We sell hobby electronics online under our own brand and want a small camera quadcopter with propeller guards, for beginners aged 14 and up.
Broken blades, crushed parcels and wrongly fitted batteries cause most of our returns on flying toys.

1. Volume is 100,000 a year. The ex-works cost aim is 12 US dollars with camera and battery, without handset or packing.
2. It ships ready to fly, so it must fit the 300 × 300 × 115 mm space in our parcel insert.
3. Flying mass is at most 135 g.
4. It must take the spare battery that we already sell: a 3.7 V, 380 mAh lithium pouch, 40 × 20 × 8 mm. A polarised two-pin plug, rated 9 A, is fixed in the middle of one end, with a pull tab at the other. It is charged outside the craft. Owners change it without tools, and it must not connect the wrong way round.
5. One charge gives 0.11 hours (6.6 minutes) of hover, at a mean draw of 12.5 W.
6. At half charge it still lifts at least 1.25 times its own weight.
7. If it drifts into a flat wall at 0.5 m/s, the blades touch neither the wall nor the guards.
8. It survives a 1 m fall onto a wooden floor with nothing broken.
9. A blade caught in hair or carpet must stop its drive before anything overheats.
10. It sends 720p video to a phone by Wi-Fi, flies from our 2.4 GHz handset, and shows lights that can be seen from below at dusk.
11. Owners replace whatever breaks in a crash with one small cross-head screwdriver. Left-hand and right-hand blades must be easy to tell apart.
12. The maker will be a general toy and small-appliance firm. It has plastics moulding, metal pressing, die casting, machining, painting, plating and electronics assembly, and the usual suppliers of fasteners, springs, motors, foam, rubber and packaging.

# The design

**What the battery allows**

The battery holds 0.38 Ah × 3.7 V = 1.41 Wh, so 12.5 W gives the 6.6 minutes asked for. Its plug allows 9 A. Everything that flies must live inside those two figures. My mass budget is 106 g. The pieces as drawn add up to about 119 g, so I size the drives for 119 g.

**Large slow blades, geared**

Each rotor must hold up about 30 gf. The ideal power for a given lift rises as the propeller shrinks, so a 59 mm propeller needs twice that of a 118 mm one. I take 118 mm.

Such a blade needs about 2.9 mN m at 5,500 rpm to hover. A 7 × 20 mm brushed coreless motor gives 0.5 mN m per ampere. Driven directly it would need 5.8 A, more than its 5.2 A stall current. One gear stage of 60 to 11 teeth cures that: 2.9 / (5.45 × 0.9) = 0.59 mN m at the motor. Brushless motors would run longer, but each needs a three-phase driver, and the cost aim rules out four of those.

At full power a motor gives 0.85 mN m at 36,000 rpm on 1.8 A. At the rotor that is 0.85 × 5.45 × 0.9 = 4.2 mN m, which matches the blade's need at 6,600 rpm. The whole craft then draws 4 × 1.8 + 0.35 = 7.6 A. A full battery raises that to about 4 × 2.1 + 0.35 = 8.8 A, so the controller holds the sum to the plug's 9 A.

**Four rotors in one parcel**

The rotor axes stand on a 128 mm square, which leaves 10 mm between neighbouring blade circles. Over the guards the craft measures 263 × 266 mm, and it stands 100.5 mm high. Folding arms would save parcel space that we do not need, and would add four joints and moving wires. The arms are rigid and hollow.

**One frame holds each gear mesh**

If the shells held motor and shaft, the gear centres would depend on two large thin mouldings. Instead, each pod has a carrier in PA6-GF30 that holds the motor and two bronze bushes at 10.68 mm centres. The bushes are 23 mm apart, and the blades sit about 4 mm above the middle of the upper one.

The shaft is cold-headed steel, with a hexagon formed on it to key the propeller. Lift of 0.42 N a rotor passes through the wheel's hub and a steel washer into the lower bush. The wheel is acetal and the pinion nylon; both are moulded and run dry. Air enters by two holes beside the rotor post and leaves by two slots under the arm, just inboard of the motor.

**Guards that bend before the blades touch**

Each guard is one polypropylene moulding: a rail on two struts, 2.8 mm wide and 3.75 mm deep, that pass the blade tips at 5 mm. By a beam estimate still to be tested, about 7 N on the rail closes that gap, which is a wall met at about 0.7 m/s.

The rail runs about 11 mm above the blade tips. It stops a wall, but not a table edge that comes in below it. A full ring at blade height would cover that, at a cost in mass that the flight time cannot bear. The four legs are also polypropylene, which bends where ABS would snap.

**No wire fixed to the upper shell**

The hull and arms are two ABS shells with 0.9 mm walls, joined at one flat seam by eight screws from below. Motor and lamp leads lie in forks in the lower arms. The upper shell carries no wire, so it lifts off freely once propellers, guards, legs and shell screws are out. The carriers snap under lugs in the lower pods. Windows through the floor form the undersides of these lugs, and their edges lean 3° so that the mould halves shut cleanly without slides.

**A battery that fits one way**

The battery slides in at the tail onto a fixed socket, so no lead gets pulled. Its bay is 21 mm wide. Two claws and a keel in the roof hold it down. An inverted battery meets the socket's bevelled corners and stops short. The shut door leaves only 0.7 mm behind the battery, so it cannot close. The door pivots on two pegs and latches with a sprung tooth.

**Board, camera and lamps**

One 30 × 40 mm FR4 board carries the controller, radio, sensors and four motor switches. The power switch feeds only logic, lamps and camera, 0.35 A in all. With it off, pull-downs hold the motors off. The controller reads each motor's current and stops all four when one has drawn over 3 A for 0.2 s. That lies between the 1.8 A of full power and the 5.2 A of a stall. The limit must yet be made to fall in step with each motor's throttle, down to 1 A, because the model's fixed 3 A misses a motor blocked at half throttle, which draws about 2.6 A. There the limit would be 1.5 A. In hover, at about 70% throttle, it would be 2.1 A and a motor takes 1.3 A. A blocked motor that stays under 1 A makes at most 1² × 0.53 = 0.5 W of heat in its 0.53 ohm winding, against 1.8² × 0.53 = 1.7 W at full power.

The camera is a bought 720p Wi-Fi module in a two-part ABS case under the belly. A white lamp sits in a translucent cone under each pod.

**Making it at this volume**

Carriers, guards, legs and cones are each one design used four times, so one mould serves all four corners. Of the moulded pieces only the propellers need two hands; the motors are bought in two directions. The spinners are plated ABS. The canopy and nose band are painted ABS, heat staked to the upper shell. Boards are etched and populated, and the barometer's foam pieces are die cut.

**Assembly and service**

Camera, switch and lamps are fitted to the lower shell first, then the four drives, the battery socket and the board. The leads are connected and the drives are run before the upper shell goes on. Legs, guards, propellers and spinners follow from outside.

An owner pulls off a spinner and undoes one screw to change a propeller. A guard or a leg also has one screw. One pip marks the clockwise propellers and the arms that take them; two pips mark the others.

**Check against the brief**

1. Cost: not costed. Brushed motors, repeated parts and moulded gears serve the aim, but every part must be priced before release.
2. Size: met, 263 × 266 × 100.5 mm in 300 × 300 × 115 mm.
3. Mass: met by the sum of the pieces, about 119 g of the 135 g allowed; to be weighed.
4. Battery: met for size (1 mm spare in width, 0.4 mm in length behind the tab, 0.3 mm in height), plug and tool-free change. Refusal of an inverted battery is to be tested with worn plugs, and the fit with swollen cells; if they bind, the claws and keel must rise.
5. Hover time: missed. The motors draw 3.6 A and the rest 0.35 A, together 14.6 W, so a charge lasts 0.38 / 3.95 × 60 = 5.8 minutes. The 12.5 W holds only at the 106 g budget. The extra mass is the price of guards, legs and stiff struts. The moulded pieces must lose 13 g, and whatever the motor plugs add, without weakening guards, legs or shells. Walls of 0.9 mm leave little to take, so I ask the buyer now whether 5.8 minutes will do.
6. Lift at half charge: estimated at 169 gf, 1.42 times the weight; to be tested.
7. Wall at 0.5 m/s: to be tested. The struts are estimated to stay clear up to 0.7 m/s, but the rail reaches only 7 to 10 mm beyond the blade tips, depending on the side, so the wall may get there first. If so, the rail must move out; the parcel leaves 17 mm a side. At walking pace the blades will strike the struts.
8. Fall of 1 m: to be tested. It lands at 4.4 m/s, so on a guard the struts will hit the blades. The strength of both, and of the shafts under the spinners, must first be worked out.
9. Caught blade: missed as modelled. At half throttle a blocked motor makes 2.6² × 0.53 = 3.6 W without tripping the fixed 3 A, so the limit must fall with the throttle. At the lowest settings a blocked motor may draw under 1 A and not trip it; motor temperature is to be tested there and at full throttle.
10. Video, handset and lights: provided; radio link and visibility are to be tested.
11. Repair: met for propellers, guards and legs, with pips for the hands; missed for the motors, whose leads are soldered to the board, for bent rotor shafts, which are pressed into their gears, and for the lamp cones and lower shell, which the snapped-in carriers hold. Each carrier must be sold as a spare with motor, shaft and wheel fitted, marked with its direction of turn, on leads that plug in. Plugs that bear 5.2 A have no room under the hull; another place for them, and a way to free the carrier from its lugs without other tools, have to be worked out.
12. Maker: met for moulding, finishing and board assembly; a fastener supplier must still agree to the cold-headed shafts.

Two smaller weak spots remain. The open battery door has no stay and must be held up, and the dry gears' life is unproven; they must be run until they wear out before release.

Open points, which the model that follows does not yet contain:

- Plug-in drives, on carriers that owners can free: hold up release.
- Cut-out limit that falls with the throttle: holds up release.
- Lighter mouldings: hold up release unless the buyer accepts the shorter flight.

design.py (build123d, millimetres) builds the pieces and their assembly, and ends with product, the parts list, where each made piece names the folder of its shop programs. Its other words: bodies: what moves as one, the first standing still; joins: how the copies of a body hold; joints: a tree, each at 0 in the pose drawn; after: joints that move first; holds_by: the pair that keeps a setting, or hand, or load; flexible: thin and springy; stops: copies that meet at the end of a range; couples: gears, screws, belts and cables; cables: drawn only; order: each copy with the way it comes from, and how far; show: about six seconds of the product at work; comes_out: pulls right out; limbs: a latch, tab or flap that bends as part of its piece; yearly: how many are made in a year; spec: the ratings, loads, sizes and flows of such a product; drives: what moves each axis; tools: tool points with their payload; balances: it walks, flies, swims or balances; tolerances: datums, sizes and fits that matter, by piece. Part 1 of 2:

FILE: design.py
import math
from functools import cache

from build123d import *


# Layout. The nose looks toward -y. A pod's own x points outboard along its arm.
ROTOR = 64  # each rotor axis from the middle, in x and in y
POD_ANGLE = 52
CORNERS = [(-1, -1), (1, -1), (1, 1), (-1, 1)]
PROP_ANGLES = [46, 132, 30, 153]
SEAM = 62  # where the two shells meet
WALL = 0.9
RIB = 0.9
DRAFT = 0.6
SHUT_OFF = 3  # the lean of a window's edges where the mould's halves shut on each other
INSIDE_R = WALL / 2  # where two walls meet
PLAY = 0.15  # a side, between mouldings
PAST = 1  # how far a half body is drawn past the seam before it is trimmed

# Fuselage. Rows are plan outlines: nose y, tail y, half width, height at the nose, height at the tail.
# A form gives the share of the length that the nose's curve takes and its fullness, then the same for the tail.
HULL_FORM = (0.47, 0.94, 0.2, 0.95)
HULL = [(-50, 49, 17.5, 61, 61), (-48.6, 47.6, 17.1, 64, 63.8), (-45.6, 42, 16, 66, 67.4), (-40, 35, 13.2, 69, 74), (-31, 26, 8.4, 72.6, 78)]
BELLY_Z = 47.5
BELLY = [(-50, 49, 17.5, 63, 63), (-49.4, 48.8, 17.3, 57.5, 57.5), (-46.6, 48.6, 17.1, 53, 53), (-41.6, 48.3, 16.3, 49.5, 49.5), (-36, 48, 14, BELLY_Z, BELLY_Z)]
SPINE_FORM = (0.3, 0.7, 0.3, 0.95)
SPINE_TOP = 82.6
SPINE = [(-20, 43, 10.6, 65, 65), (-18, 38, 10, 74, 74), (-12, 34, 9, 79.8, 79.8), (-5, 30.5, 7.2, SPINE_TOP, SPINE_TOP)]
SCOOP = [(10, 40, 4.8, 82.1, 82.1), (8.4, 41, 6.2, 83, 83)]
HOOD_LINE = [(7.6, -32, 72.6), (7.6, -43, 66.3)]
HOOD_LINE_D = (2.2, 0.9)
CANOPY_FORM = (0.38, 0.72, 0.58, 0.6)
COAMING = [(-34.4, 2.8, 12.4, 64, 68), (-33, 1.2, 11.3, 72, 78.6), (-31.5, -0.4, 9.7, 74.6, 82)]
CANOPY = [(-29.6, -2.6, 7.9, 74.3, 80.7), (-28.6, -3.8, 7.2, 76.6, 82.7), (-26.2, -6.4, 5.5, 78.8, 83.7), (-22.3, -11, 3, 81, 83.7), (-19.2, -15.2, 1, 82.1, 83.1)]
BAND = [(-49.2, 49, 16.2, 63.4, 80.4), (-48.7, 48, 16, 64.4, 81.1), (-46.3, 45, 14.9, 66.1, 81.9)]
BAND_INSIDE = (-45.1, 45, 13.6)
BAND_END = -29.5
CANOPY_WALL, CANOPY_STUDS = 1, [(0, -23), (0, -15)]
SPRUE_AT, SPRUE_D, SPRUE_TOP, SPRUE_DRILL = (0, -10), 2.2, 81, 3  # the stub of the sprue is drilled down, and ends over 1 mm under the canopy
BELLY_SPRUE_AT, BELLY_SPRUE_D, SPRUE_RELIEF_D = (0, 2), 2.6, 4.6  # the lower shell's sprue mark stands in a hole of the camera's lid
BAND_STUDS = [(-7, -46), (7, -46)]
STUD_D, STUD_HEAD_D, STUD_HEAD = 1.4, 2.4, 0.6  # heat stakes

# Arms, from the pod inward. Rows: x, sweep toward nose or tail, half width, half width of the crest, top, bottom.
ARM = [(-7, 0, 12.2, 7, 71.2, 54.2), (-11, 0, 10, 5.4, 70.4, 54.4), (-15, 0, 8, 3.8, 69.2, 55), (-21, 0, 6.4, 2.8, 67.9, 56.6), (-30, 0.3, 6.1, 2.7, 67.5, 57.2),
       (-42, 1.8, 7.2, 2.9, 67.8, 55.8), (-54, 5.2, 9.4, 3.6, 68.8, 53.6), (-66, 10.4, 12.4, 4.6, 70, 51.8), (-76, 15.4, 14.4, 5, 70.6, 51)]
ARM_CROWN, ARM_BLEND = 0.25, 2.5
POD_R, POD_TOP_R, POD_BOTTOM_R = 14.9, 14.3, 13.9
POD_TOP, POD_BOTTOM = 70.7, 53.5
CHEEK_R, CHEEK_TOP, CHEEK_GAP = 13.7, 73.4, 8.8  # the two raised cheeks beside the turret, behind the guard's plate
CHEEK_FRONT, CHEEK_CREST, CHEEK_FOOT, CHEEK_BULGE = 0.5, -6.7, -13, 0.5
TURRET_FORM = (0.55, 0.6, 0.08, 0.9)
TURRET = [(-18.4, -5.2, 5.8, 64, 64), (-17.3, -5.7, 5, 79.6, 79.6), (-16.7, -6.3, 4.4, 80.3, 80.3)]
INLET_D, INLET_R, INLET_ANGLE = 2.2, 5, 140  # cooling air enters at the post's foot
OUTLET_X, OUTLET_Y, OUTLET_LONG, OUTLET_WIDE = -17.8, 3.4, 5.3, 1.1
LUG_ANGLE, LUG_WIDE, LUG_HIGH, LUG_BARB = 55, 4, 2.8, 0.4  # two lugs snap over the carrier's ring and locate the upper pod
LIP_LONG, LIP_HIGH, LIP_IN, LIP_OUT = 4, 1, 3.85, 4.9  # the lips at the neck, which keep the leads off the seam
FORKS, FORK_WIDE, FORK_SLOT, FORK_FLOOR, FORK_TOP = [(-33, 0.4), (-50, 0.4)], 4.4, 1.5, 59, 61.8  # they grip each arm's leads
PIP_D, PIP, PIP_PITCH, ARM_PIP = 1, 0.4, 2.5, (-30, 0.3, 57.2)  # one pip on clockwise propellers and under their arms, two on the others

# Screws: thread-forming, 1.7 mm, cross recess, each two diameters or more in its boss
SCREW_D, SCREW_HEAD_D, SCREW_HEAD = 1.7, 3.2, 1.4
PILOT_D, CLEAR_D, WELL_D = 1.35, 1.9, 3.6
BOSS_D, COLUMN_D, SPIGOT, BOSS_ROOT_R = 3.5, 5.6, 0.8, 0.3
NECK_SCREW = -24
HULL_SCREWS = [(-7.8, -35), (7.8, -35), (-13.4, 32), (13.4, 32)]
SHELL_SEAT = SEAM - 1.2
SHELL_SCREW = 5
NECK_CORE, HULL_CORE, LEG_CORE = 66.6, 68.4, 68.2  # how high the bosses are cored

# Drive: one spur stage of module 0.3, 11 to 60 teeth
MODULE, PINION_TEETH, GEAR_TEETH, SHIFT, BACKLASH = 0.3, 11, 60, 0.3, 0.07
CENTRES = MODULE * (PINION_TEETH + GEAR_TEETH) / 2 + 0.03  # opened so that the teeth run free at either end of the moulding tolerance
MOTOR_D, MOTOR_LONG, MOTOR_SHAFT_D, MOTOR_SHAFT = 7, 20, 1, 4  # coreless size 720
MOTOR_Z = 58
PINION_Z, PINION_WIDE, PINION_BORE = 54.9, 2.7, 0.95  # pressed on to a stop, clear of the pod's ledge with the motor's end play
SHAFT_Z, GEAR_HUB_D, GEAR_HUB = 52, 4.2, 5.2
GEAR_FACE, GEAR_WIDE, GEAR_WEB, GEAR_RIM_R = 4.7, 1.9, 0.9, 7.6
GEAR_HOLE_D, GEAR_HOLE_R, GEAR_HOLES = 3, 4.9, 6
BUSH_BORE, BUSH_D, BUSH_LONG = 2, 4, 3
WASHER_BORE, WASHER_D, WASHER = 2.2, 5, 0.3  # ISO 7089 M2
END_FLOAT = 0.2  # set with a shim as the gear is pressed on
LOWER_BUSH_Z = SHAFT_Z + GEAR_HUB + WASHER + END_FLOAT
SHOULDER_Z = 83.7
JOURNAL_D, KNURL_D, KNURL_LONG = 1.96, 1.8, 5.2
HEX_AF, HEX_LONG = 3.2, 4.8
PROP_SCREW_D, PROP_TAP_D, PROP_TAP, PROP_DRILL = 1.6, 1.25, 3.6, 4.2  # M1.6
TIGHT, GEAR_TIGHT = 0.04, 0.08  # press fits, on the diameter; the gear sits on a knurl, and each bush is trapped between its shoulder and the rotor
PINION_BAND, GEAR_BAND, BUSH_BAND, GRIP_BAND = (-0.05, 0.01), (-0.04, 0.025), (-0.03, 0.04), (-0.04, 0.045)  # the moulded bores of the press fits, under and over

# Gear carrier, about its deck's underside
DECK_Z, DECK = 61, 2.2
POST_D, POST_BORE, POST_HOLE_D, BUSH_PROUD = 5.6, 3, 5.95, 0.2  # the upper shell's hole is a seat for the post, with 0.04 a side
RING_R, SOCKET_WALL, SOCKET_TOP, SOCKET_LIP, SOCKET_MOUTH_D, SOCKET_WINDOW = 12.9, 1, 8.5, 0.9, 4.8, 3.6
GRIP_RIBS, GRIP_WIDE, GRIP_TIGHT = 6, 0.5, 0.08  # crush ribs in the motor's bore
MOTOR_STOP_D, MOTOR_STOP_AT = 1.6, (1.8 - CENTRES, 0)  # under the turret's roof, so that the pinion cannot leave its mesh
BOLT_R = 11.4  # the circle of the guard's fixings
SPOKE_ANGLE, FOOT_WIDE = 110, 3
TONGUE, CARRIER_SCREW = (-17.6, 0), 6  # the carrier is screwed to the lower shell here, and to the upper one by the guard's screw

# Propeller, about its hub's underside. Rows: radius, leading edge, trailing edge, pitch angle.
HUB_Z, HUB_D, HUB = 84, 10.4, 5.5
BLADE_Z, BLADE_EDGE, BLADE_THICK, CAMBER = 2.4, 0.7, 1, 0.045
BLADE = [(4, 2.6, -2.2, 25), (8, 3.9, -2.8, 25), (13, 7.2, -4.8, 25), (19, 9.4, -7.4, 22), (27, 9.4, -8.8, 19), (38, 7.6, -8.4, 16), (50, 5, -7, 13), (56, 3.4, -6, 12), (58.8, 1.6, -4.4, 12)]
HUB_SPIGOT_D, HUB_SPIGOT, HUB_BOSS_D = 9, 2.2, 5.6
HOOK_R, HOOK_THICK, HOOK_WIDE, HOOK_LONG, HOOK_BARB, HOOK_RAMP, HOOK_NOSE = 4.15, 0.95, 1.8, 4.9, 0.35, 0.2, 0.6  # the spinner's two snap hooks, strained 1.4%
SPINNER = [(6.1, 0), (5.7, 2.2), (4.5, 5.6), (2.7, 8.8), (1.4, 10), (0, 10.4)]
SPINNER_INSIDE = [(4.48, 2.5), (3.6, 5.2), (1.95, 8.2), (0.95, 9.15), (0, 9.45)]

# Guard, about the rotor axis on the pod's top. Its struts pass the blade tips at 5 mm.
RAIL_R, RAIL_OFF, RAIL_Z, RAIL_SPAN = 59.5, 9, 28.5, 111
RAIL_WIDE, RAIL_HIGH, RAIL_TIP_D, RAIL_TIP = 3.8, 2.6, 2.2, 2.8
GUARD_TURN = -5  # struts and rail stand a little clockwise of the arm on all four pods
STRUT_ANGLE, STRUT_BEND, STRUT_SLOPE = 27.5, 12.5, 87
STRUT_LINE, STRUT_WIDE, STRUT_FACE, STRUT_CROWN, STRUT_BELLY, STRUT_LAND = 3, 2.8, 2, 0.8, 2.95, 0.25  # a blade on edge, widest at its parting line
PLATE_R, PLATE_SPAN, PLATE, PLATE_SKIN = 13.8, 160, 3.9, 1.1
LOBE_D, LOBE, PEG_ANGLE, PEG_D, PEG_LONG = 4.4, 5.2, 72, 2.5, 3.6
PEG_HOLE = PEG_LONG + 0.7  # with room for the gate's mark on a peg's end
GUARD_SCREW, GUARD_SEAT = 8, 3.4

# Lamp cone, about its flange's underside.
CONE_Z = POD_BOTTOM + WALL
CONE = [(12.3, 0), (11.7, -6), (9.9, -10.5), (7.2, -15), (4.4, -19.2), (2.4, -21.5), (0, -22.2)]
CONE_INSIDE = [(11.5, 0), (10.9, -5.85), (9.2, -10.1), (6.5, -14.55), (3.75, -18.75), (1.9, -20.85), (0, -21.4)]
CONE_FLANGE_R, CONE_NOTCH, CONE_NOTCH_DEEP = 13, 6.8, 0.8
CONE_CHAMFER, CONE_FLAT = 0.3, 12.5  # the chamfer clears the radius of the flange's seat; the flat takes the gate's mark
LAMP_LONG, LAMP_WIDE, LAMP_BOARD, LAMP_Z, LAMP_POST = 17.6, 6.6, 0.8, -7, 6.4
LAMP_SCREW, LAMP_PEG_D, LAMP_CORNER = SHELL_SCREW, 1.6, 2
LAMP_PADS = (0, -2.8, 180, 3.6, 2)  # a terminal: x, y, the direction from pin 1 to pin 2, pitch, pins
SHIELD_ANGLE, SHIELD_R, SHIELD, SHIELD_WIDE, SHIELD_FLOOR, SHIELD_TOP = -144, 9.85, 0.7, 5.2, -2.2, 2.5  # the wall between the lamp's leads and the gear
DUCT_WIDE = 2.6  # the leads' way through the flange

# Leg, about the floor under its root. Rows: height, inner edge, outer edge, half thickness.
LEG_AT, LEG_ANGLE = (25.3, 23.1), 36
LEG_TOP = 57
LEG = [(LEG_TOP, -5, 15, 1.5), (52, -5, 15.4, 1.5), (46, -3.8, 17.6, 1.5), (40, 3.4, 20.4, 1.5), (34, 11.4, 23.7, 1.5), (26, 18.4, 27.8, 1.5), (16, 24, 31.7, 1.5), (8, 27, 34.2, 1.5), (2.4, 28.4, 36, 1.5)]
FOOT_AT, FOOT_D, FOOT = 33, 11.2, 3.8
HEEL_AT, HEEL_D, HEEL_Z, LEG_SEAT, LEG_SCREW = -3.4, 5, 45, 55.5, 10
HEEL_SLOPE = 48

# Cell, 3.7 V 380 mAh, with its bay, plug and door. It slides into a fixed socket, and is drawn out by its tab
CELL_WIDE, CELL_LONG, CELL_HIGH, CELL_Y = 20, 40, 8, 3.7
TAB_WIDE, TAB, TAB_LONG, TAB_SLOPE = 8, 0.3, 10, 50
FLOOR_Z = BELLY_Z + WALL
CELL_Z = FLOOR_Z + 0.2
CELL_TOP = CELL_Z + CELL_HIGH
BAY_HALF, BAY_HIGH, BAY_FRONT = CELL_WIDE / 2 + 0.5, 5.5, CELL_Y - 0.2
RUNNER_X, RUNNER_Y, THUMB_Y, THUMB_WIDE = 7, 15, 28, 11
CLAW_Y, CLAW_LONG, CLAW_IN, CLAW_Z, CLAW = 8, 5, 8, CELL_TOP + 0.3, 1.5
KEEL_FRONT, KEEL_KNEE, KEEL_REAR, KEEL_Z, KEEL_RISE = 22, 34, 40, CELL_TOP + 0.8, 4
PLUG_WIDE, PLUG_HIGH, PLUG_LONG, PLUG_NOSE, PLUG_PITCH, PLUG_KEY = 6, 3, 4, 3, 2, 0.7  # BT2.0
JACK_LONG, JACK_WALL, COLLAR_WIDE, COLLAR = 6, 0.6, 8, 1.2  # its socket
PLUG_AT = (0, CELL_Y - PLUG_LONG, CELL_Z + CELL_HIGH / 2)
JACK_BACK = PLUG_AT[1] - JACK_LONG
CLIP_Y, CLIP_Z, CLIP_WIDE, CLIP_BARB, CLIP_NOSE = PLUG_AT[1] - 1.6, PLUG_AT[2] + PLUG_HIGH / 2 + 0.1, 1.8, 0.35, 1.3  # two clips keep the socket down
DOOR_Y, DOOR_WIDE, DOOR, DOOR_HIGH, DOOR_PEG = 45.4, 21.4, 2, 13.2, 1.5
DOOR_TOP_WIDE = DOOR_WIDE + 2 * DOOR_HIGH * math.tan(math.radians(SHUT_OFF))  # its sides lean with its opening
DOOR_GATE = (0, -DOOR / 2, -3)  # on the inner face, above the cell
DOOR_ROOF, GUSSETS = DOOR / 2 + 0.45, (-7.5, -2.5, 2.5, 7.5)
LATCH_ROOT, LATCH_END, LATCH, LATCH_GAP, LATCH_LIFT = -8.5, 10, 2.4, 1.8, 4.4  # about 4 N lift the tooth over the sill
TOOTH_X, TOOTH_WIDE, TOOTH = 8.6, 2.6, 1.4
LATCH_RIB, NIB, NIB_WIDE = 0.8, 3.6, 5
TAIL_OUT = HULL[0][1] + 6

# Flight board, switch and camera
BOARD_WIDE, BOARD_LONG, BOARD_CORNER, BOARD, BOARD_Z = 30, 40, 2, 1, 60
BOARD_HOLES = [(sx * 12.4, sy * 17.2) for sx, sy in CORNERS]
BOARD_HOLE_D, BOARD_SCREW, CUSHION_D, CUSHION = 2, 6, 4, 1
SOCKET_PITCH, SOCKET_HIGH = 1.25, 4.2  # PicoBlade
ZH_PITCH, ZH_HIGH = 1.5, 5.8  # JST ZH for the switch, so that no lamp's plug fits there
# Terminals: x, y, the direction from pin 1 to pin 2, pitch, pins. Pin 1 is the plus.
MOTOR_PADS = [(sx * 13.3, sy * 10.6, sy * 90, 4.2, 2) for sx, sy in CORNERS]
LAMP_SOCKETS = [(sx * 12.4, sy * 3.6, sx * 90, SOCKET_PITCH, 2) for sx, sy in CORNERS]
CAMERA_SOCKET, SWITCH_SOCKET, CELL_PADS = (-6.7, -17.2, 0, SOCKET_PITCH, 3), (-0.6, -16.4, 0, ZH_PITCH, 2), (6.3, -17.4, 0, 4.6, 2)
ANTENNA_PAD = (-3, 17.8)
BAROMETER, FOAM_WIDE, FOAM, FOAM_CORNER = (3, 16.4), 6.6, 3, 1
FRAME, FRAME_WINDOW = 1.5, 3.5  # the adhesive frame round the barometer, which is 2 x 2.5 x 0.95
SWITCH_LONG, SWITCH_WIDE, SWITCH_HIGH, SWITCH_THROW, KNOB, KNOB_LONG = 10.6, 5.8, 5, 3, 3, 6  # SS12F15G6
SWITCH_PLATE_LONG, SWITCH_PLATE, SWITCH_HOLES, SWITCH_HOLE_D, SWITCH_PITCH, SWITCH_PIN = 19.5, 0.4, 15, 2.1, 3, 3
SWITCH_Y, SWITCH_Z, SWITCH_SCREW = -28.6, 52.4, 4
SWITCH_SCREWS = [(s * SWITCH_HOLES / 2, SWITCH_Y) for s in (-1, 1)]
CAMERA_Z, CAMERA_WALL, CAMERA_FORM = 43, 1.1, (0.2, 0.95, 0.3, 0.9)
CAMERA_TUB = [(-25, 13, 11.6, CAMERA_Z, CAMERA_Z), (-24.8, 12.6, 11.3, 40.5, 40.5), (-23.6, 11.2, 10.2, 38.5, 38.5)]
CAMERA_LID = [(-25, 13, 11.6, CAMERA_Z, CAMERA_Z), (-24.7, 12.6, 11.2, BELLY_Z, BELLY_Z)]
CAMERA_SCREWS, CAMERA_SEAT, CAMERA_SCREW = [(-8.1, -10), (8.1, -10)], 41.8, 10
CAMERA_BOARD, CAMERA_RIBS = (10, -19, 11.4, 0.8), (-14, 7)  # width, front, rear, thickness
VENTS, VENT_Y, VENT_PITCH, VENT_LONG, VENT_WIDE = 4, -2, 3, 8, 1.3
LENS_D, LENS_LONG, LENS_BLOCK, LENS_Y = 5, 2, 5.6, -23.4
CAMERA_PEGS, CAMERA_PEG_D, CAMERA_SPIGOT_D = [(-7.6, 5), (7.6, 5)], 1.6, 3.7
LEAD_HOLE, LEAD_HOLE_LONG, LEAD_HOLE_WIDE = (0, -17.4), 7, 4.4  # passes the camera lead's plug
LEAD_SOCKET_LONG, LEAD_SOCKET_WIDE = 5.5, 3.2  # PicoBlade, three ways

PODS = [Pos(sx * ROTOR, sy * ROTOR) * Rot(0, 0, sy * (90 + sx * (POD_ANGLE - 90))) for sx, sy in CORNERS]
LEGS = [Pos(sx * LEG_AT[0], sy * LEG_AT[1]) * Rot(0, 0, sy * (90 + sx * (LEG_ANGLE - 90))) for sx, sy in CORNERS]
HANDS = [sx * sy for sx, sy in CORNERS]  # 1 turns clockwise from above
ROTORS = [Pos(sx * ROTOR, sy * ROTOR) * Rot(0, 0, a) for (sx, sy), a in zip(CORNERS, PROP_ANGLES)]
UP = (Align.CENTER, Align.CENTER, Align.MIN)
DOWN = (Align.CENTER, Align.CENTER, Align.MAX)
FLIP = Rot(180, 0, 0)


def polar(r, angle):
    return r * math.cos(math.radians(angle)), r * math.sin(math.radians(angle))


def spot(place, *point):
    return tuple((place * Pos(*point)).position)


def pins(terminal):
    """Where a terminal's pins lie on its board, from pin 1 on."""
    x, y, turn, pitch, count = terminal
    return [(x + dx, y + dy) for dx, dy in (polar((k - (count - 1) / 2) * pitch, turn) for k in range(count))]


INLETS = [polar(INLET_R, a) for a in (-INLET_ANGLE, INLET_ANGLE)]
LUGS = [Rot(0, 0, a) for a in (-LUG_ANGLE, LUG_ANGLE)]
PEGS = [polar(BOLT_R, a) for a in (-PEG_ANGLE, PEG_ANGLE)]
NECK_SCREWS = [spot(pod, NECK_SCREW, 0)[:2] for pod in PODS]
SHELL_SCREWS = NECK_SCREWS + HULL_SCREWS
LEG_SCREWS = [spot(leg, HEEL_AT, 0)[:2] for leg in LEGS]


def pin(d, root, tip, at=(0, 0), draft=DRAFT):
    """A round boss or core pin, d across at its tip and thicker toward its root."""
    grow = abs(tip - root) * math.tan(math.radians(draft))
    plane = Plane((*at, root), z_dir=(0, 0, tip - root))
    return Solid.make_cone(d / 2 + grow, d / 2, abs(tip - root), plane) if draft else Solid.make_cylinder(d / 2, abs(tip - root), plane)


def bore(d, z0, z1, at=(0, 0)):
    return pin(d, z0, z1, at, 0)


def pilot(mouth, floor, at):
    """The cored hole for a thread-forming screw."""
    return pin(PILOT_D - 0.1, mouth, floor, at)


def lead_in(d, z, way, at=(0, 0), size=0.3):
    """The chamfer at the mouth z of a hole that runs up (1) or down (-1)."""
    return Solid.make_cone(d / 2 + size, d / 2, size, Plane((*at, z), z_dir=(0, 0, way)))


def rib(x0, x1, y0, y1, root, tip, draft=DRAFT):
    """A rib or pocket with these sizes at its tip, thicker toward its root; draft is one angle, or one for each of the four sides."""
    high, way, wide, long = abs(tip - root), math.copysign(1, tip - root), x1 - x0, y1 - y0
    left, right, front, rear = (high * math.tan(math.radians(angle)) for angle in (draft if isinstance(draft, tuple) else 4 * (draft,)))
    y, near = (y1 + rear, rear) if way > 0 else (y0 - front, front)
    return Solid.make_wedge(wide + left + right, high, long + front + rear, left, near, left + wide, near + long, Plane((x0 - left, y, root), (1, 0, 0), (0, -way, 0)))


def arc_piece(profile, wide, root, tip, draft=DRAFT):
    """The part on +x of a ring of this profile, wide at its tip and wider toward its root."""
    with BuildPart() as piece:
        with BuildSketch(Plane.XZ):
            Polygon(*profile, align=None)
        revolve(axis=Axis.Z)
        add(rib(1, 2 * POD_R, -wide / 2, wide / 2, root, tip, draft), mode=Mode.INTERSECT)
    return piece.part


def pips(hand, pitch):
    """One place for a clockwise rotor, two for the other."""
    return [pitch / 2] if hand > 0 else [-pitch / 2, pitch / 2]


def oval(y0, y1, half, z0, z1, form):
    nose, nose_full, tail, tail_full = form
    at = lambda x, y: (x, y, z0 + (z1 - z0) * (y - y0) / (y1 - y0))
    ya, yb = y0 + nose * (y1 - y0), y1 - tail * (y1 - y0)
    quarter = lambda x, y, tip, full: [at(0, tip), at(x * full, tip), at(x, y + (tip - y) * full), at(x, y)]
    runs = [quarter(half, ya, y0, nose_full), [at(half, ya), at(half, yb)], quarter(half, yb, y1, tail_full)[::-1],
            quarter(-half, yb, y1, tail_full), [at(-half, yb), at(-half, ya)], quarter(-half, ya, y0, nose_full)[::-1]]
    return Face(Wire([Edge.make_bezier(*run) if len(run) > 2 else Edge.make_line(*run) for run in runs]))


def stack(rows, form, ruled=False):
    with BuildPart() as body:
        loft([oval(*row, form) for row in rows], ruled=ruled)
    return body.part


def round_top(body, radius=INSIDE_R):
    """A room with the edge of its ceiling rounded."""
    return body.fillet(radius, body.faces().sort_by(Axis.Z)[-1].edges())


def height(row, y):
    """The height at y of a row's plane."""
    return row[3] + (row[4] - row[3]) * (y - row[0]) / (row[1] - row[0])


def grown(row, by, lift=0):
    return row[0] - by, row[1] + by, row[2] + by, height(row, row[0] - by) + lift, height(row, row[1] + by) + lift


def hollow(rows, wall=WALL):
    """The rows of the room inside a stack: open at the first row, with a floor under the last."""
    inside, way = [], math.copysign(1, rows[-1][3] - rows[0][3])
    for k, row in enumerate(rows):
        a, b = rows[max(k - 1, 0)], rows[min(k + 1, len(rows) - 1)]
        rises = [abs(b[3] - a[3]), abs(b[4] - a[4]), abs(b[3] + b[4] - a[3] - a[4]) / 2]
        leans = [abs(b[i] - a[i]) / rise for i, rise in enumerate(rises)]
        sink = 0 if k == 0 else wall if k == len(rows) - 1 else wall * math.sin(math.atan(leans[2]))
        nose, tail, side = (wall * math.hypot(1, lean) - sink * lean for lean in leans)
        inside.append((row[0] + nose, row[1] - tail, row[2] - side, row[3] - way * sink, row[4] - way * sink))
    return inside


def slab(row, y_end, half, lift, high):
    """What lies ahead of y_end, from lift to lift + high above a row's plane."""
    front = row[0] - 3
    with BuildPart() as body:
        with BuildSketch(Plane.YZ):
            Polygon((front, height(row, front) + lift), (y_end, height(row, y_end) + lift), (y_end, height(row, y_end) + lift + high), (front, height(row, front) + lift + high), align=None)
        extrude(amount=half, both=True)
    return body.part


def turned(curve, *corners):
    """A hanging solid of revolution: a smooth curve from rim to tip, closed by straight lines through the corners."""
    with BuildPart() as body:
        with BuildSketch(Plane.XZ):
            with BuildLine():
                Spline(*curve, tangents=((-0.03, -1), (-1, 0)))
                Polyline(curve[-1], *corners, curve[0])
            make_face()
        revolve(axis=Axis.Z)
    return body.part


def arm_section(x, y, half, crest, z, way):
    base = SEAM - way * PAST
    high = z - base
    flank = lambda s: [(x, y + s * half, base), (x, y + s * (half - 0.15), base + 0.55 * high), (x, y + s * (half + crest) / 2, z - (0.23 if way > 0 else 0.17) * high), (x, y + s * crest, z - way * ARM_CROWN)]
    a, b = flank(1), flank(-1)
    return Face(Wire([Edge.make_bezier(*a), Edge.make_bezier(a[-1], (x, y, z + way * ARM_CROWN), b[-1]), Edge.make_bezier(*b[::-1]), Edge.make_line(b[0], a[0])]))


def cheeks(wall):
    """The raised cheeks on a pod's top; with a wall, the room under them."""
    base, top = POD_TOP - 2, CHEEK_TOP - wall
    with BuildPart() as body:
        add(pin(2 * (CHEEK_R - wall), base, top + 1, draft=5))
        with BuildSketch(Plane.XZ) as profile:
            with BuildLine():
                foot, crest = (CHEEK_FOOT + 1.4 * wall, base), (CHEEK_CREST + 0.2 * wall, top)
                Polyline(foot, (CHEEK_FRONT - wall + 0.2, base), (CHEEK_FRONT - wall, top), crest)
                SagittaArc(foot, crest, CHEEK_BULGE)
            make_face()
            if wall:
                fillet(profile.vertices().group_by(Axis.Y)[-1], wall)
        extrude(amount=POD_R, both=True, mode=Mode.INTERSECT)
        with BuildSketch(Plane.YZ):
            half, lean = CHEEK_GAP / 2 + wall, (top - base + 2) * math.tan(math.radians(1))
            Polygon((-half, base - 1), (half, base - 1), (half + lean, top + 1), (-half - lean, top + 1), align=None)
        extrude(amount=POD_R, both=True, mode=Mode.SUBTRACT)
        if wall:
            fillet([edge for edge in body.edges() if edge.center().Z > base + 0.5 and abs((edge % 0.5).Y) < 0.9], INSIDE_R)
    return body.part


@cache
def arm(way, hand, wall):
    """The upper (1) or lower (-1) half of an arm with its pod; with a wall, the room inside it."""
    base, end, end_r = SEAM - way * PAST, (POD_TOP if way > 0 else POD_BOTTOM) - way * wall, (POD_TOP_R if way > 0 else POD_BOTTOM_R) - wall * 0.92
    with BuildPart() as body:
        with BuildSketch(Plane.XZ) as profile:
            with BuildLine():
                ThreePointArc((POD_R - wall, base), ((POD_R - wall + end_r) / 2 + 0.1, (base + end) / 2), (end_r, end))
                Polyline((end_r, end), (0, end), (0, base), (POD_R - wall, base))
            make_face()
            fillet(profile.vertices().sort_by_distance((end_r, end))[0], INSIDE_R if wall else 0.6)
        revolve(axis=Axis.Z)
        sections = []
        for k, (x, sweep, half, crest, top, bottom) in enumerate(ARM):
            a, b = ARM[max(k - 1, 0)], ARM[min(k + 1, len(ARM) - 1)]
            side = wall * math.hypot(1, (abs(b[1] - a[1]) + abs(b[2] - a[2])) / (b[0] - a[0]))
            sections.append(arm_section(x, hand * sweep, half - side, (crest if way > 0 else 0.5 * half) - 0.45 * side, (top if way > 0 else bottom) - way * wall * 1.05, way))
        loft(sections)
        if way > 0:
            rows = [grown(TURRET[0], -wall), grown(TURRET[1], -wall, TURRET[2][3] - TURRET[1][3] - wall)] if wall else TURRET
            turret = stack(rows, TURRET_FORM, ruled=True)
            add(round_top(turret) if wall else turret, rotation=(0, 0, -90))
            add(cheeks(wall))
    return body.part


def airframe(rows, way):
    """The upper (1) or lower (-1) half of the hull with its four arms, blended at their roots."""
    with BuildPart() as body:
        add(stack(rows, HULL_FORM))
        add([pod * arm(way, hand, 0) for pod, hand in zip(PODS, HANDS)])
        fillet([edge for edge in body.edges(Select.NEW) if way * (edge.center().Z - SEAM) > 0], ARM_BLEND)
    return body.part


def band_seat(wall):
    """The ledge for the nose band; with a wall, what the room gives up behind it."""
    inside = (*BAND_INSIDE, height(BAND[0], BAND_INSIDE[0]), height(BAND[0], BAND_INSIDE[1]))
    with BuildPart() as seat:
        add(slab(BAND[0], BAND_END + 0.1 + wall, 20, -wall, 9))
        add(stack([grown(inside, -0.05 - wall, -3), grown(inside, -0.3 - wall, 12)], HULL_FORM), mode=Mode.SUBTRACT)
    return seat.part


def canopy_seat(wall):
    return stack([grown(CANOPY[0], PLAY + wall, -wall), grown(CANOPY[0], PLAY + wall + 0.4, 10)], CANOPY_FORM)


def door_way(z0, z1):
    """The opening for the battery door, widest at the seam."""
    half = DOOR_TOP_WIDE / 2 + 0.25 - abs(z1 - SEAM) * math.tan(math.radians(SHUT_OFF))
    return rib(-half, half, DOOR_Y - DOOR / 2 - 0.1, TAIL_OUT + 1, z0, z1, (SHUT_OFF, SHUT_OFF, DRAFT, SHUT_OFF))


def door_jambs(root, tip):
    return [rib(*sorted((s * (DOOR_WIDE / 2 + 0.2), s * 20)), DOOR_Y - DOOR / 2 - 1.2, TAIL_OUT, root, tip) for s in (-1, 1)]


def door_bearing():
    return Solid.make_cylinder(DOOR / 2 + PLAY, DOOR_TOP_WIDE + 2 * (DOOR_PEG + PLAY), Plane((-DOOR_TOP_WIDE / 2 - DOOR_PEG - PLAY, DOOR_Y, SEAM), z_dir=(1, 0, 0)))


def lead_hole(z0, z1, more=0):
    with BuildPart() as hole:
        with BuildSketch(Plane((*LEAD_HOLE, z0))):
            RectangleRounded(LEAD_HOLE_LONG + 2 * more, LEAD_HOLE_WIDE + 2 * more, 1)
        extrude(amount=z1 - z0)
    return hole.part


def leg_seat(wall):
    """The keyed pocket for a leg's root; with a wall, the blister over it."""
    _, inner, outer, half = LEG[1]
    with BuildPart() as seat:
        for z, more in ((LEG_TOP + wall, PLAY + wall), (BELLY_Z, PLAY + wall + 0.12)):
            with BuildSketch(Plane.XY.offset(z)):
                with Locations(((HEEL_AT + outer) / 2, 0)):
                    SlotOverall(outer - HEEL_AT + 2 * more + 0.6, 2 * (half + more))
        loft()
        add(pin(HEEL_D + 2 * (PLAY + wall), BELLY_Z, LEG_TOP + wall, (HEEL_AT, 0)))
    return seat.part


def pod_pad(d, angle, bottom):
    """A boss under the pod's top that runs out into its wall."""
    with BuildPart() as pad:
        for z, more in ((bottom, 0), (POD_TOP, 0.2)):
            with BuildSketch(Plane.XY.offset(z)):
                with PolarLocations(BOLT_R + 2, 1, angle):
                    SlotCenterToCenter(4, d + more)
        loft()
    return pad.part


def outlets():
    with BuildPart() as slots:
        with BuildSketch(Plane.XY.offset(POD_BOTTOM)):
            with Locations((OUTLET_X, -OUTLET_Y), (OUTLET_X, OUTLET_Y)):
                SlotOverall(OUTLET_LONG, OUTLET_WIDE)
        extrude(amount=SEAM - POD_BOTTOM + PAST, taper=-SHUT_OFF)
    return slots.part


def lug_piece(profile):
    """A lug and its window share their leaning sides."""
    return arc_piece(profile, LUG_WIDE, POD_BOTTOM - 2, SEAM + LUG_HIGH + 1, SHUT_OFF)


def pod_lug():
    """It rises past the seam as a lip for the upper pod; its barb has a ramp for the carrier's ring."""
    barb, lip, top = RING_R - LUG_BARB, POD_R - WALL - PLAY - 0.05, SEAM + LUG_HIGH
    return lug_piece([(barb, CONE_Z - 0.2), (POD_BOTTOM_R - 0.4, CONE_Z - 0.2), (POD_R - 0.5, SEAM), (lip, SEAM), (lip - 0.15, top), (RING_R + 0.15, top), (barb, DECK_Z + DECK + 0.4)])


def lug_window():
    """The room under a lug's barb, open through the pod's floor."""
    low, top = POD_BOTTOM - 1, DECK_Z + DECK + 0.05
    return lug_piece([(RING_R - 1.6, low), (RING_R + 0.22, low), (RING_R + 0.1, top), (RING_R - 0.9, top)])


def neck_lip(side):
    """With the screw's column it forms a slot for two leads, and it locates the upper arm."""
    with BuildPart() as lip:
        with BuildSketch(Plane.YZ.offset(NECK_SCREW)):
            Polygon(*[(side * y, z) for y, z in ((LIP_IN - 0.03, SEAM), (LIP_OUT, SEAM), (LIP_OUT - 0.2, SEAM + LIP_HIGH), (LIP_IN + 0.03, SEAM + LIP_HIGH))], align=None)
        extrude(amount=LIP_LONG / 2 - 0.1, both=True)
    return lip.part


def lead_fork(x, y):
    fork = rib(x - RIB / 2, x + RIB / 2, y - FORK_WIDE / 2, y + FORK_WIDE / 2, BELLY_Z, FORK_TOP)
    return fork - rib(x - RIB, x + RIB, y - FORK_SLOT / 2, y + FORK_SLOT / 2, SEAM, FORK_FLOOR)


def claw(side):
    """It reaches over the cell's edge from the bay's wall, and brings the plug level with its socket."""
    return rib(*sorted((side * CLAW_IN, side * (BAY_HALF + RIB + 0.2))), CLAW_Y, CLAW_Y + CLAW_LONG, BELLY_Z, CLAW_Z + CLAW, (DRAFT, DRAFT, SHUT_OFF, SHUT_OFF))


def blade_lean(side):
    """A window through the floor leans on its three free sides, two of which it shares with its hook; its outer side runs along the hook's stem."""
    return (SHUT_OFF, DRAFT)[::side] + (SHUT_OFF, SHUT_OFF)


def claw_window(side):
    """The room under a claw, open through the floor, with a ramp toward the door."""
    front, rear = CLAW_Y, CLAW_Y + CLAW_LONG
    with BuildPart() as window:
        add(rib(*sorted((side * (CLAW_IN - 0.2), side * (BAY_HALF - 0.05))), front, rear, BELLY_Z - 1, CLAW_Z + CLAW, blade_lean(side)))
        with BuildSketch(Plane.YZ):
            Polygon((front - 1, BELLY_Z - 1), (rear + 1, BELLY_Z - 1), (rear + 1, CLAW_Z + 1.2), (rear - 2.3, CLAW_Z), (front - 1, CLAW_Z), align=None)
        extrude(amount=CELL_WIDE, both=True, mode=Mode.INTERSECT)
    return window.part


def thumb_notch(z0, z1, more=0):
    """Open toward the tail: the cell's tab hangs through it, and a thumb reaches the cell."""
    with BuildPart() as notch:
        with BuildSketch(Plane((0, (THUMB_Y + TAIL_OUT) / 2, z0))):
            RectangleRounded(THUMB_WIDE + 2 * more, TAIL_OUT - THUMB_Y + 2 * more, THUMB_WIDE / 2 - 1)
        extrude(amount=z1 - z0)
    return notch.part


def socket_cradle():
    """The cell's front stop, and two cheeks whose grooves take the socket's collar from above."""
    top, seat, inside = FLOOR_Z + BAY_HIGH, PLUG_AT[2] - PLUG_HIGH / 2, COLLAR_WIDE / 2 + 1.2
    back, collar, half = JACK_BACK - 0.1, JACK_BACK + COLLAR + 0.1, PLUG_WIDE / 2 + PLAY
    ribs = [rib(-inside - 0.4, inside + 0.4, collar, collar + RIB, BELLY_Z, seat), rib(-RIB / 2, RIB / 2, collar + 0.4, PLUG_AT[1], BELLY_Z, seat)]
    for side in (-1, 1):
        walls = [(inside, inside + RIB, back - RIB, BAY_FRONT - 0.4), (PLUG_PITCH, inside + 0.4, back - RIB, back), (half, inside + 0.4, collar, collar + RIB),
                 (half + 0.6, BAY_HALF + 0.4, BAY_FRONT - RIB, BAY_FRONT)]
        ribs += [rib(*sorted((side * x0, side * x1)), y0, y1, BELLY_Z, top) for x0, x1, y0, y1 in walls]
    return ribs


def clip_lane(side, x0, x1, top):
    """A clip and its window share their leaning sides."""
    half = CLIP_WIDE / 2 + (CLIP_Z - top) * math.tan(math.radians(SHUT_OFF))
    return rib(*sorted((side * x0, side * x1)), CLIP_Y - half, CLIP_Y + half, BELLY_Z - 1, top, blade_lean(side))


def socket_clip(side):
    barb, back, top = PLUG_WIDE / 2 - CLIP_BARB, PLUG_WIDE / 2 + PLAY + RIB, CLIP_Z + CLIP_NOSE
    profile = [(barb, BELLY_Z + 0.4), (back + 0.05, BELLY_Z + 0.4), (back - 0.05, top), (barb + 0.6, top), (barb, CLIP_Z + 0.3)]
    with BuildPart() as clip:
        with BuildSketch(Plane.XZ.offset(-CLIP_Y)):
            Polygon(*[(side * x, z) for x, z in profile[::side]], align=None)
        extrude(amount=CLIP_WIDE, both=True)
        add(clip_lane(side, 0, PLUG_WIDE, top + 1), mode=Mode.INTERSECT)
    return clip.part


def clip_window(side):
    """The room under a clip's barb, open through the floor."""
    return clip_lane(side, PLUG_WIDE / 2 - 1, PLUG_WIDE / 2 + 0.1, CLIP_Z)


def belly_ribs():
    """The walls and bosses that stand on the belly's floor, with their roots rounded."""
    with BuildPart() as ribs:
        add([pin(COLUMN_D, BELLY_Z, SEAM + 2, at) for at in HULL_SCREWS])
        add([pin(BOSS_D + 0.4, BELLY_Z, BOARD_Z - CUSHION, at) for at in BOARD_HOLES])
        add([pin(BOSS_D, BELLY_Z, CAMERA_SEAT + CAMERA_SCREW + 1.6, at) for at in CAMERA_SCREWS])
        add([pin(BOSS_D + 0.4, BELLY_Z, SWITCH_Z, at) for at in SWITCH_SCREWS])
        # the cell's bay: two walls that also stop the door, and the socket's cradle
        add([rib(*sorted((side * BAY_HALF, side * (BAY_HALF + RIB))), BAY_FRONT - RIB, DOOR_Y, BELLY_Z, FLOOR_Z + BAY_HIGH) for side in (-1, 1)])
        add(socket_cradle())
        with Locations((0, 0, FLOOR_Z)):
            Box(ROTOR, 2 * TAIL_OUT, 2 * WALL, align=DOWN)
        fillet(ribs.edges(Select.NEW), INSIDE_R)
    return ribs.part


def with_bosses(room, bosses, radius=INSIDE_R):
    """A room of the upper shell less the bosses or ribs that hang in it, with their roots rounded."""
    mouth = room.bounding_box().min.Z + PAST
    with BuildPart() as rest:
        add(room)
        add(bosses, mode=Mode.SUBTRACT)
        fillet([edge for edge in rest.edges(Select.NEW) if edge.center().Z > mouth], radius)
    return rest.part


def make_upper_shell():
    boss = lambda at: pin(BOSS_D, 76, SEAM - PAST - 1, at)
    # the keel keeps the cell down, and its ramp leads it in
    keel = split(rib(-RIB / 2, RIB / 2, KEEL_FRONT, KEEL_REAR, SPINE_TOP, KEEL_Z), Plane((0, KEEL_KNEE, KEEL_Z), z_dir=(0, -KEEL_RISE, KEEL_REAR - KEEL_KNEE)))
    with BuildPart() as room:
        add(stack(hollow(HULL), HULL_FORM))
        add(band_seat(WALL), mode=Mode.SUBTRACT)
        add(with_bosses(stack(hollow(SPINE, WALL)[:-1] + [grown(SPINE[-1], -0.3, SCOOP[0][3] - SPINE_TOP - WALL)], SPINE_FORM), keel))
        add(stack(hollow(COAMING), CANOPY_FORM))
        add(canopy_seat(WALL), mode=Mode.SUBTRACT)
        for pod, hand, neck, leg in zip(PODS, HANDS, NECK_SCREWS, LEG_SCREWS):
            padded = with_bosses(arm(1, hand, WALL), [pod_pad(PEG_D + 2, a, POD_TOP - PEG_HOLE - 1) for a in (-PEG_ANGLE, PEG_ANGLE)])
            add(with_bosses(pod * padded, [boss(neck), boss(leg)], BOSS_ROOT_R))
        add(with_bosses(room.part, [boss(at) for at in HULL_SCREWS], BOSS_ROOT_R), mode=Mode.REPLACE)
        # two ribs bear on the carrier above its feet
        pads = [Rot(0, 0, a) * rib(RING_R - WALL, POD_R, -RIB / 2, RIB / 2, CHEEK_TOP, DECK_Z + DECK) for a in (-SPOKE_ANGLE, SPOKE_ANGLE)]
        pads += [pin(MOTOR_STOP_D, TURRET[2][3], MOTOR_Z + MOTOR_LONG + 0.2, MOTOR_STOP_AT)]
        add([pod * pad for pod in PODS for pad in pads], mode=Mode.SUBTRACT)
        add(door_jambs(72, SEAM - PAST - 1), mode=Mode.SUBTRACT)
        # gussets behind the edge that stops the open door
        add([rib(x - RIB / 2, x + RIB / 2, DOOR_Y - 4, TAIL_OUT, 72, SEAM + DOOR_ROOF) for x in GUSSETS], mode=Mode.SUBTRACT)
        add(keel, mode=Mode.SUBTRACT)
    with BuildPart() as shell:
        add(airframe(HULL, 1))
        add(band_seat(0), mode=Mode.SUBTRACT)
        add(stack(SPINE, SPINE_FORM))
        add(stack(COAMING, CANOPY_FORM))
        for side in (-1, 1):
            a, b = (Vector(side * x, y, z) for x, y, z in HOOD_LINE)
            add(Solid.make_cone(HOOD_LINE_D[0] / 2, HOOD_LINE_D[1] / 2, (b - a).length, Plane(a, z_dir=b - a)))
        add([canopy_seat(0), stack(SCOOP, SPINE_FORM)], mode=Mode.SUBTRACT)
        add(pin(SPRUE_D, height(CANOPY[0], SPRUE_AT[1]) - 0.5, SPRUE_TOP, SPRUE_AT, 2))
        with Locations((*SPRUE_AT, SPRUE_TOP)):
            Cone(0, SPRUE_DRILL / 2, 0.3 * SPRUE_DRILL, align=DOWN, mode=Mode.SUBTRACT)
        split(bisect_by=Plane.XY.offset(SEAM))
        add(room.part, mode=Mode.SUBTRACT)
        add(split(keel, Plane.XY.offset(SEAM), Keep.BOTTOM, mode=Mode.PRIVATE))
        holes = [bore(d, POD_TOP - 2, POD_TOP + 1, at) for d, at in ((POST_HOLE_D, (0, 0)), (CLEAR_D, (BOLT_R, 0)), *((INLET_D, at) for at in INLETS))]
        holes += [lead_in(POST_HOLE_D, POD_TOP - WALL, 1)]
        holes += [cut for at in PEGS for cut in (pin(PEG_D, POD_TOP, POD_TOP - PEG_HOLE, at), lead_in(PEG_D, POD_TOP, -1, at))]
        add([pod * hole for pod in PODS for hole in holes], mode=Mode.SUBTRACT)
        add([pilot(SEAM, floor, at) for places, floor in ((NECK_SCREWS, NECK_CORE), (HULL_SCREWS, HULL_CORE), (LEG_SCREWS, LEG_CORE)) for at in places], mode=Mode.SUBTRACT)
        for row, studs in ((CANOPY[0], CANOPY_STUDS), (BAND[0], BAND_STUDS)):
            add([bore(STUD_D + PLAY, height(row, y) - 1.5, height(row, y) + 1, (x, y)) for x, y in studs], mode=Mode.SUBTRACT)
        add(door_way(SEAM - 1, SEAM + DOOR_ROOF), mode=Mode.SUBTRACT)
        add(door_bearing(), mode=Mode.SUBTRACT)
    return shell.part

def make_lower_shell():
    with BuildPart() as room:
        add(stack(hollow(BELLY), HULL_FORM))
        for pod, hand in zip(PODS, HANDS):
            add(pod * arm(-1, hand, WALL))
        add([leg * leg_seat(WALL) for leg in LEGS], mode=Mode.SUBTRACT)
        add([pin(COLUMN_D, BELLY_Z, SEAM + 2, at) for at in NECK_SCREWS + LEG_SCREWS], mode=Mode.SUBTRACT)
        add(belly_ribs(), mode=Mode.SUBTRACT)
        # two runners carry the cell, and two claws keep it down
        add([claw(side) for side in (-1, 1)], mode=Mode.SUBTRACT)
        add([rib(x - RIB / 2, x + RIB / 2, RUNNER_Y, CELL_Y + CELL_LONG - 1, BELLY_Z, CELL_Z) for x in (-RUNNER_X, RUNNER_X)], mode=Mode.SUBTRACT)
        add(door_jambs(BELLY_Z, SEAM + 2), mode=Mode.SUBTRACT)
        add([rib(*sorted((x, x * 1.5)), y - 2.2, y + 2.2, BELLY_Z, SEAM + 2) for x, y in HULL_SCREWS if y > 0], mode=Mode.SUBTRACT)
        # two keys clock each cone
        keys = [rib(-CONE_FLANGE_R - 2, -CONE[0][0], *sorted((s * (CONE_NOTCH / 2 - PLAY), s * (CONE_NOTCH / 2 - PLAY - RIB))), POD_BOTTOM, CONE_Z + WALL) for s in (-1, 1)]
        lips = [rib(NECK_SCREW - LIP_LONG / 2, NECK_SCREW + LIP_LONG / 2, *sorted((s * LIP_IN, s * POD_R)), POD_BOTTOM, SEAM + 2) for s in (-1, 1)]
        add([pod * boss for pod in PODS for boss in (*keys, *lips, pin(BOSS_D, POD_BOTTOM, DECK_Z, TONGUE))], mode=Mode.SUBTRACT)
        add([pod * lead_fork(x, hand * y) for pod, hand in zip(PODS, HANDS) for x, y in FORKS], mode=Mode.SUBTRACT)
    with BuildPart() as shell:
        add(airframe(BELLY, -1))
        split(bisect_by=Plane.XY.offset(SEAM), keep=Keep.BOTTOM)
        add(room.part, mode=Mode.SUBTRACT)
        with Locations(*[(*at, SEAM) for at in SHELL_SCREWS + LEG_SCREWS]):
            Cylinder(COLUMN_D / 2, SPIGOT, align=UP)
            Cone(BOSS_D / 2 + 0.22, BOSS_D / 2 + 0.3, SPIGOT, align=UP, mode=Mode.SUBTRACT)
        with Locations((0, SWITCH_Y, FLOOR_Z)):
            Box(KNOB + SWITCH_THROW + 1, KNOB + 0.8, 4, mode=Mode.SUBTRACT)
        add([pilot(SWITCH_Z, SWITCH_Z + SWITCH_PLATE - SWITCH_SCREW - 0.5, at) for at in SWITCH_SCREWS], mode=Mode.SUBTRACT)
        add([pod * bore(2 * (CONE[0][0] + PLAY), POD_BOTTOM - 1, CONE_Z + 2) for pod in PODS], mode=Mode.SUBTRACT)
        x, y, z = ARM_PIP
        add([pod * pin(PIP_D, z + 0.4, z - PIP, (x + off, hand * y), 5) for pod, hand in zip(PODS, HANDS) for off in pips(hand, PIP_PITCH)])
        catches = [lug * pod_lug() for lug in LUGS] + [neck_lip(side) for side in (-1, 1)]
        add([pod * catch for pod in PODS for catch in catches])
        cuts = [lug * lug_window() for lug in LUGS] + [outlets(), pilot(DECK_Z, DECK_Z + DECK - CARRIER_SCREW - 0.55, TONGUE)]
        add([pod * cut for pod in PODS for cut in cuts], mode=Mode.SUBTRACT)
        add([socket_clip(side) for side in (-1, 1)])
        add([window(side) for window in (claw_window, clip_window) for side in (-1, 1)] + [thumb_notch(BELLY_Z - 1, FLOOR_Z + 1)], mode=Mode.SUBTRACT)
        add([leg * leg_seat(0) for leg in LEGS], mode=Mode.SUBTRACT)
        add([pin(WELL_D, BELLY_Z - 1, SHELL_SEAT, at) for at in SHELL_SCREWS], mode=Mode.SUBTRACT)
        add([pin(CLEAR_D + 0.2, SEAM, LEG_TOP, at) for at in SHELL_SCREWS + LEG_SCREWS], mode=Mode.SUBTRACT)
        add([pin(PILOT_D - 0.2, BOARD_Z - CUSHION, FLOOR_Z + 1.5, at) for at in BOARD_HOLES], mode=Mode.SUBTRACT)
        add([pilot(BELLY_Z, CAMERA_SEAT + CAMERA_SCREW + 0.6, at) for at in CAMERA_SCREWS], mode=Mode.SUBTRACT)
        add([bore(CAMERA_PEG_D + PLAY, BELLY_Z, FLOOR_Z, at) for at in CAMERA_PEGS], mode=Mode.SUBTRACT)
        add([lead_hole(BELLY_Z - 1, FLOOR_Z + 1), door_way(SEAM + 1, FLOOR_Z)], mode=Mode.SUBTRACT)
        add(door_bearing(), mode=Mode.SUBTRACT)
        with Locations((TOOTH_X, DOOR_Y, BELLY_Z)):
            Box(TOOTH_WIDE + 0.8, DOOR + 2 * PLAY, 2 * WALL + 0.2, mode=Mode.SUBTRACT)
    return shell.part


def studs(row, places, top, staked):
    """Studs through the shell's wall under a row's plane: with their heads, or long and plain as moulded."""
    with BuildPart() as body:
        for x, y in places:
            under = height(row, y) - WALL
            add(bore(STUD_D, under - (0.3 if staked else STUD_HEAD * (STUD_HEAD_D / STUD_D) ** 2), height(row, y) + top, (x, y)))
            if staked:
                add(bore(STUD_HEAD_D, under - 2, under + 1, (x, y)) & slab(row, row[1], 20, -WALL - STUD_HEAD, STUD_HEAD))
    return body.part


def make_canopy(staked=True):
    with BuildPart() as room:
        add(stack([grown(CANOPY[0], -CANOPY_WALL, -0.5)] + hollow(CANOPY, CANOPY_WALL)[1:], CANOPY_FORM))
        add([pin(STUD_D + 0.8, SPINE_TOP + 2, SEAM + 10, at) for at in CANOPY_STUDS], mode=Mode.SUBTRACT)
    with BuildPart() as canopy:
        add(stack(CANOPY, CANOPY_FORM))
        add(room.part, mode=Mode.SUBTRACT)
        add(studs(CANOPY[0], CANOPY_STUDS, 1, staked))
    return canopy.part


def make_nose_band(staked=True):
    with BuildPart() as band:
        add(stack(BAND, HULL_FORM))
        add(stack([(*BAND_INSIDE, z, z) for z in (SEAM, 90)], HULL_FORM), mode=Mode.SUBTRACT)
        split(bisect_by=Plane.XZ.offset(-BAND_END))
        add(studs(BAND[0], BAND_STUDS, 0.5, staked))
    return band.part


def make_battery_door():
    # about its hinge, with the outside toward +y
    with BuildPart() as door:
        with BuildSketch(Plane.XZ):
            Polygon((-DOOR_WIDE / 2, -DOOR_HIGH), (DOOR_WIDE / 2, -DOOR_HIGH), (DOOR_TOP_WIDE / 2, 0), (-DOOR_TOP_WIDE / 2, 0), align=None)
            with Locations((LATCH_ROOT, LATCH - DOOR_HIGH)):
                Rectangle(DOOR_WIDE, LATCH_GAP, align=Align.MIN, mode=Mode.SUBTRACT)
            with Locations((LATCH_END, -DOOR_HIGH)):
                Rectangle(DOOR_WIDE, LATCH, align=Align.MIN, mode=Mode.SUBTRACT)
        extrude(amount=DOOR / 2, both=True)
        Cylinder(DOOR / 2, DOOR_TOP_WIDE + 2 * DOOR_PEG, rotation=(0, 90, 0))
        with BuildSketch(Plane.YZ.offset(TOOTH_X)):
            Polygon((-DOOR / 2, -DOOR_HIGH), (0.5, -DOOR_HIGH - TOOTH), (DOOR / 2, -DOOR_HIGH - TOOTH), (DOOR / 2, -DOOR_HIGH), align=None)
        extrude(amount=TOOTH_WIDE / 2, both=True)
        # a rib stiffens the latch against a push on the door, and ends in the nail's nib
        with Locations((-DOOR_WIDE / 2, DOOR / 2, -DOOR_HIGH)):
            Box(DOOR_WIDE / 2 + LATCH_END, LATCH_RIB, LATCH, align=Align.MIN)
            Box(DOOR_WIDE / 2 + LATCH_ROOT, LATCH_RIB, DOOR_HIGH / 2, align=Align.MIN)
        with BuildSketch(Plane.XZ.offset(-DOOR / 2 - LATCH_RIB)):
            with Locations((LATCH_END, -DOOR_HIGH)):
                Rectangle(NIB_WIDE, LATCH, align=(Align.MAX, Align.MIN))
        extrude(amount=NIB - LATCH_RIB, dir=(0, 1, 0), taper=3)
    return door.part


def make_gear_carrier():
    """About the rotor axis at its deck's underside; the motor stands toward -x."""
    low, top, motor = LOWER_BUSH_Z - DECK_Z, SHOULDER_Z - DECK_Z, (-CENTRES, 0)
    seat, socket_d = MOTOR_Z - DECK_Z, MOTOR_D + 2 * SOCKET_WALL
    with BuildPart() as carrier:
        with BuildSketch():
            Circle(RING_R)
            Circle(RING_R - WALL, mode=Mode.SUBTRACT)
            for angle in (-SPOKE_ANGLE, 0, SPOKE_ANGLE):
                with PolarLocations(RING_R / 2, 1, angle):
                    Rectangle(RING_R - WALL, WALL)
            with Locations((TONGUE[0] + 1.5, 0)):
                SlotCenterToCenter(3, BOSS_D + 0.3)
            with Locations((BOLT_R, 0)):
                Circle(BOSS_D / 2 + 0.1)
        extrude(amount=DECK)
        for d, at, ends in ((POST_D, (0, 0), (low + BUSH_PROUD, top - BUSH_PROUD)), (socket_d, motor, (seat - SOCKET_LIP, SOCKET_TOP))):
            grow = 2 * ends[1] * math.tan(math.radians(DRAFT))
            add([pin(d, 0, ends[1], at), pin(d + grow + 2 * ends[0] * math.tan(math.radians(DRAFT)), 0, ends[0], at)])
        web = (socket_d / 2 - 0.5 - CENTRES, 0.5 - POST_D / 2, -WALL / 2, WALL / 2)
        add(rib(*web, 0, SOCKET_TOP - 1))
        # the boss for the guard's screw, which draws the upper pod down on it
        roof = POD_TOP - WALL - DECK_Z
        add(pin(BOSS_D, DECK, roof, (BOLT_R, 0)))
        add(pilot(roof, POD_TOP + GUARD_SEAT - GUARD_SCREW - 1.5 - DECK_Z, (BOLT_R, 0)), mode=Mode.SUBTRACT)
        # three feet keep the cone's flange down
        foot = rib(RING_R - WALL, RING_R - 0.1, -FOOT_WIDE / 2, FOOT_WIDE / 2, 0, CONE_Z + WALL - DECK_Z)
        add([Rot(0, 0, angle) * foot for angle in (-SPOKE_ANGLE, 0, SPOKE_ANGLE)])
        add(pin(POST_BORE, low, top), mode=Mode.SUBTRACT)
        add([bore(BUSH_D - TIGHT, low, low + BUSH_LONG), bore(BUSH_D - TIGHT, top - BUSH_LONG, top)], mode=Mode.SUBTRACT)
        add([lead_in(BUSH_D - TIGHT, low + BUSH_PROUD, 1, size=0.2), lead_in(BUSH_D - TIGHT, top - BUSH_PROUD, -1, size=0.2)], mode=Mode.SUBTRACT)
        add(pin(MOTOR_D + 0.04, SOCKET_TOP, seat, motor), mode=Mode.SUBTRACT)
        with Locations((*motor, seat)), PolarLocations(MOTOR_D / 2, GRIP_RIBS, 30):
            Box(0.6, GRIP_WIDE, SOCKET_TOP - seat - 0.8, align=UP)
        add(bore(MOTOR_D - GRIP_TIGHT, seat, SOCKET_TOP, motor), mode=Mode.SUBTRACT)
        add([lead_in(MOTOR_D + 0.2, SOCKET_TOP, -1, motor, 0.2), bore(SOCKET_MOUTH_D, seat - 1, seat, motor)], mode=Mode.SUBTRACT)
        # two windows open the socket to the cooling air
        add(rib(-CENTRES - SOCKET_WINDOW / 2, -CENTRES + SOCKET_WINDOW / 2, -socket_d, socket_d, SOCKET_TOP + 1, DECK + 0.3, 1), mode=Mode.SUBTRACT)
        add(bore(CLEAR_D, 0, DECK, TONGUE), mode=Mode.SUBTRACT)
    return carrier.part


def gear_outline(teeth, shift):
    """Involute teeth of 20 degrees, with one tooth on +x."""
    pressure, pitch_r = math.radians(20), MODULE * teeth / 2
    base_r, root_r, tip_r = pitch_r * math.cos(pressure), pitch_r + MODULE * (shift - 1.25), pitch_r + MODULE * (shift + 1)
    involute = lambda a: math.tan(a) - a
    half = (MODULE * (math.pi / 2 + 2 * shift * math.tan(pressure)) - BACKLASH / 2) / (2 * pitch_r) + involute(pressure)
    start_r = max(base_r, root_r)
    radii = (start_r, (start_r + tip_r) / 2, tip_r)
    flank = [(r, math.degrees(half - involute(math.acos(base_r / r)))) for r in radii]
    edges = []
    for k in range(teeth):
        middle, step = k * 360 / teeth, 360 / teeth
        rise, fall = [polar(r, middle - a) for r, a in flank], [polar(r, middle + a) for r, a in flank[::-1]]
        gap = [fall[-1], polar(root_r, middle + flank[0][1]), polar(root_r, middle + step - flank[0][1]), polar(start_r, middle + step - flank[0][1])]
        edges += [Edge.make_three_point_arc(*rise), Edge.make_line(rise[-1], fall[0]), Edge.make_three_point_arc(*fall)]
        edges += [Edge.make_line(p, q) for p, q in zip(gap, gap[1:]) if math.dist(p, q) > 1e-6]
    return Face(Wire(edges))


def make_main_gear():
    with BuildPart() as gear:
        with BuildSketch(Plane.XY.offset(GEAR_FACE)):
            add(gear_outline(GEAR_TEETH, -SHIFT))
            with PolarLocations(GEAR_HOLE_R, GEAR_HOLES):
                Circle(GEAR_HOLE_D / 2, mode=Mode.SUBTRACT)
        extrude(amount=-GEAR_WIDE)
        add(pin(2 * GEAR_RIM_R, 0, GEAR_FACE - GEAR_WEB), mode=Mode.SUBTRACT)
        add(pin(GEAR_HUB_D, GEAR_HUB, 0))
        add([bore(KNURL_D - GEAR_TIGHT, 0, GEAR_HUB), lead_in(KNURL_D - GEAR_TIGHT, GEAR_HUB, -1, size=0.2)], mode=Mode.SUBTRACT)
    return gear.part


def make_pinion():
    with BuildPart() as pinion:
        with BuildSketch():
            add(gear_outline(PINION_TEETH, SHIFT))
            Circle(PINION_BORE / 2, mode=Mode.SUBTRACT)
        extrude(amount=PINION_WIDE)
        add(lead_in(PINION_BORE, PINION_WIDE, -1, size=0.15), mode=Mode.SUBTRACT)
    return pinion.part
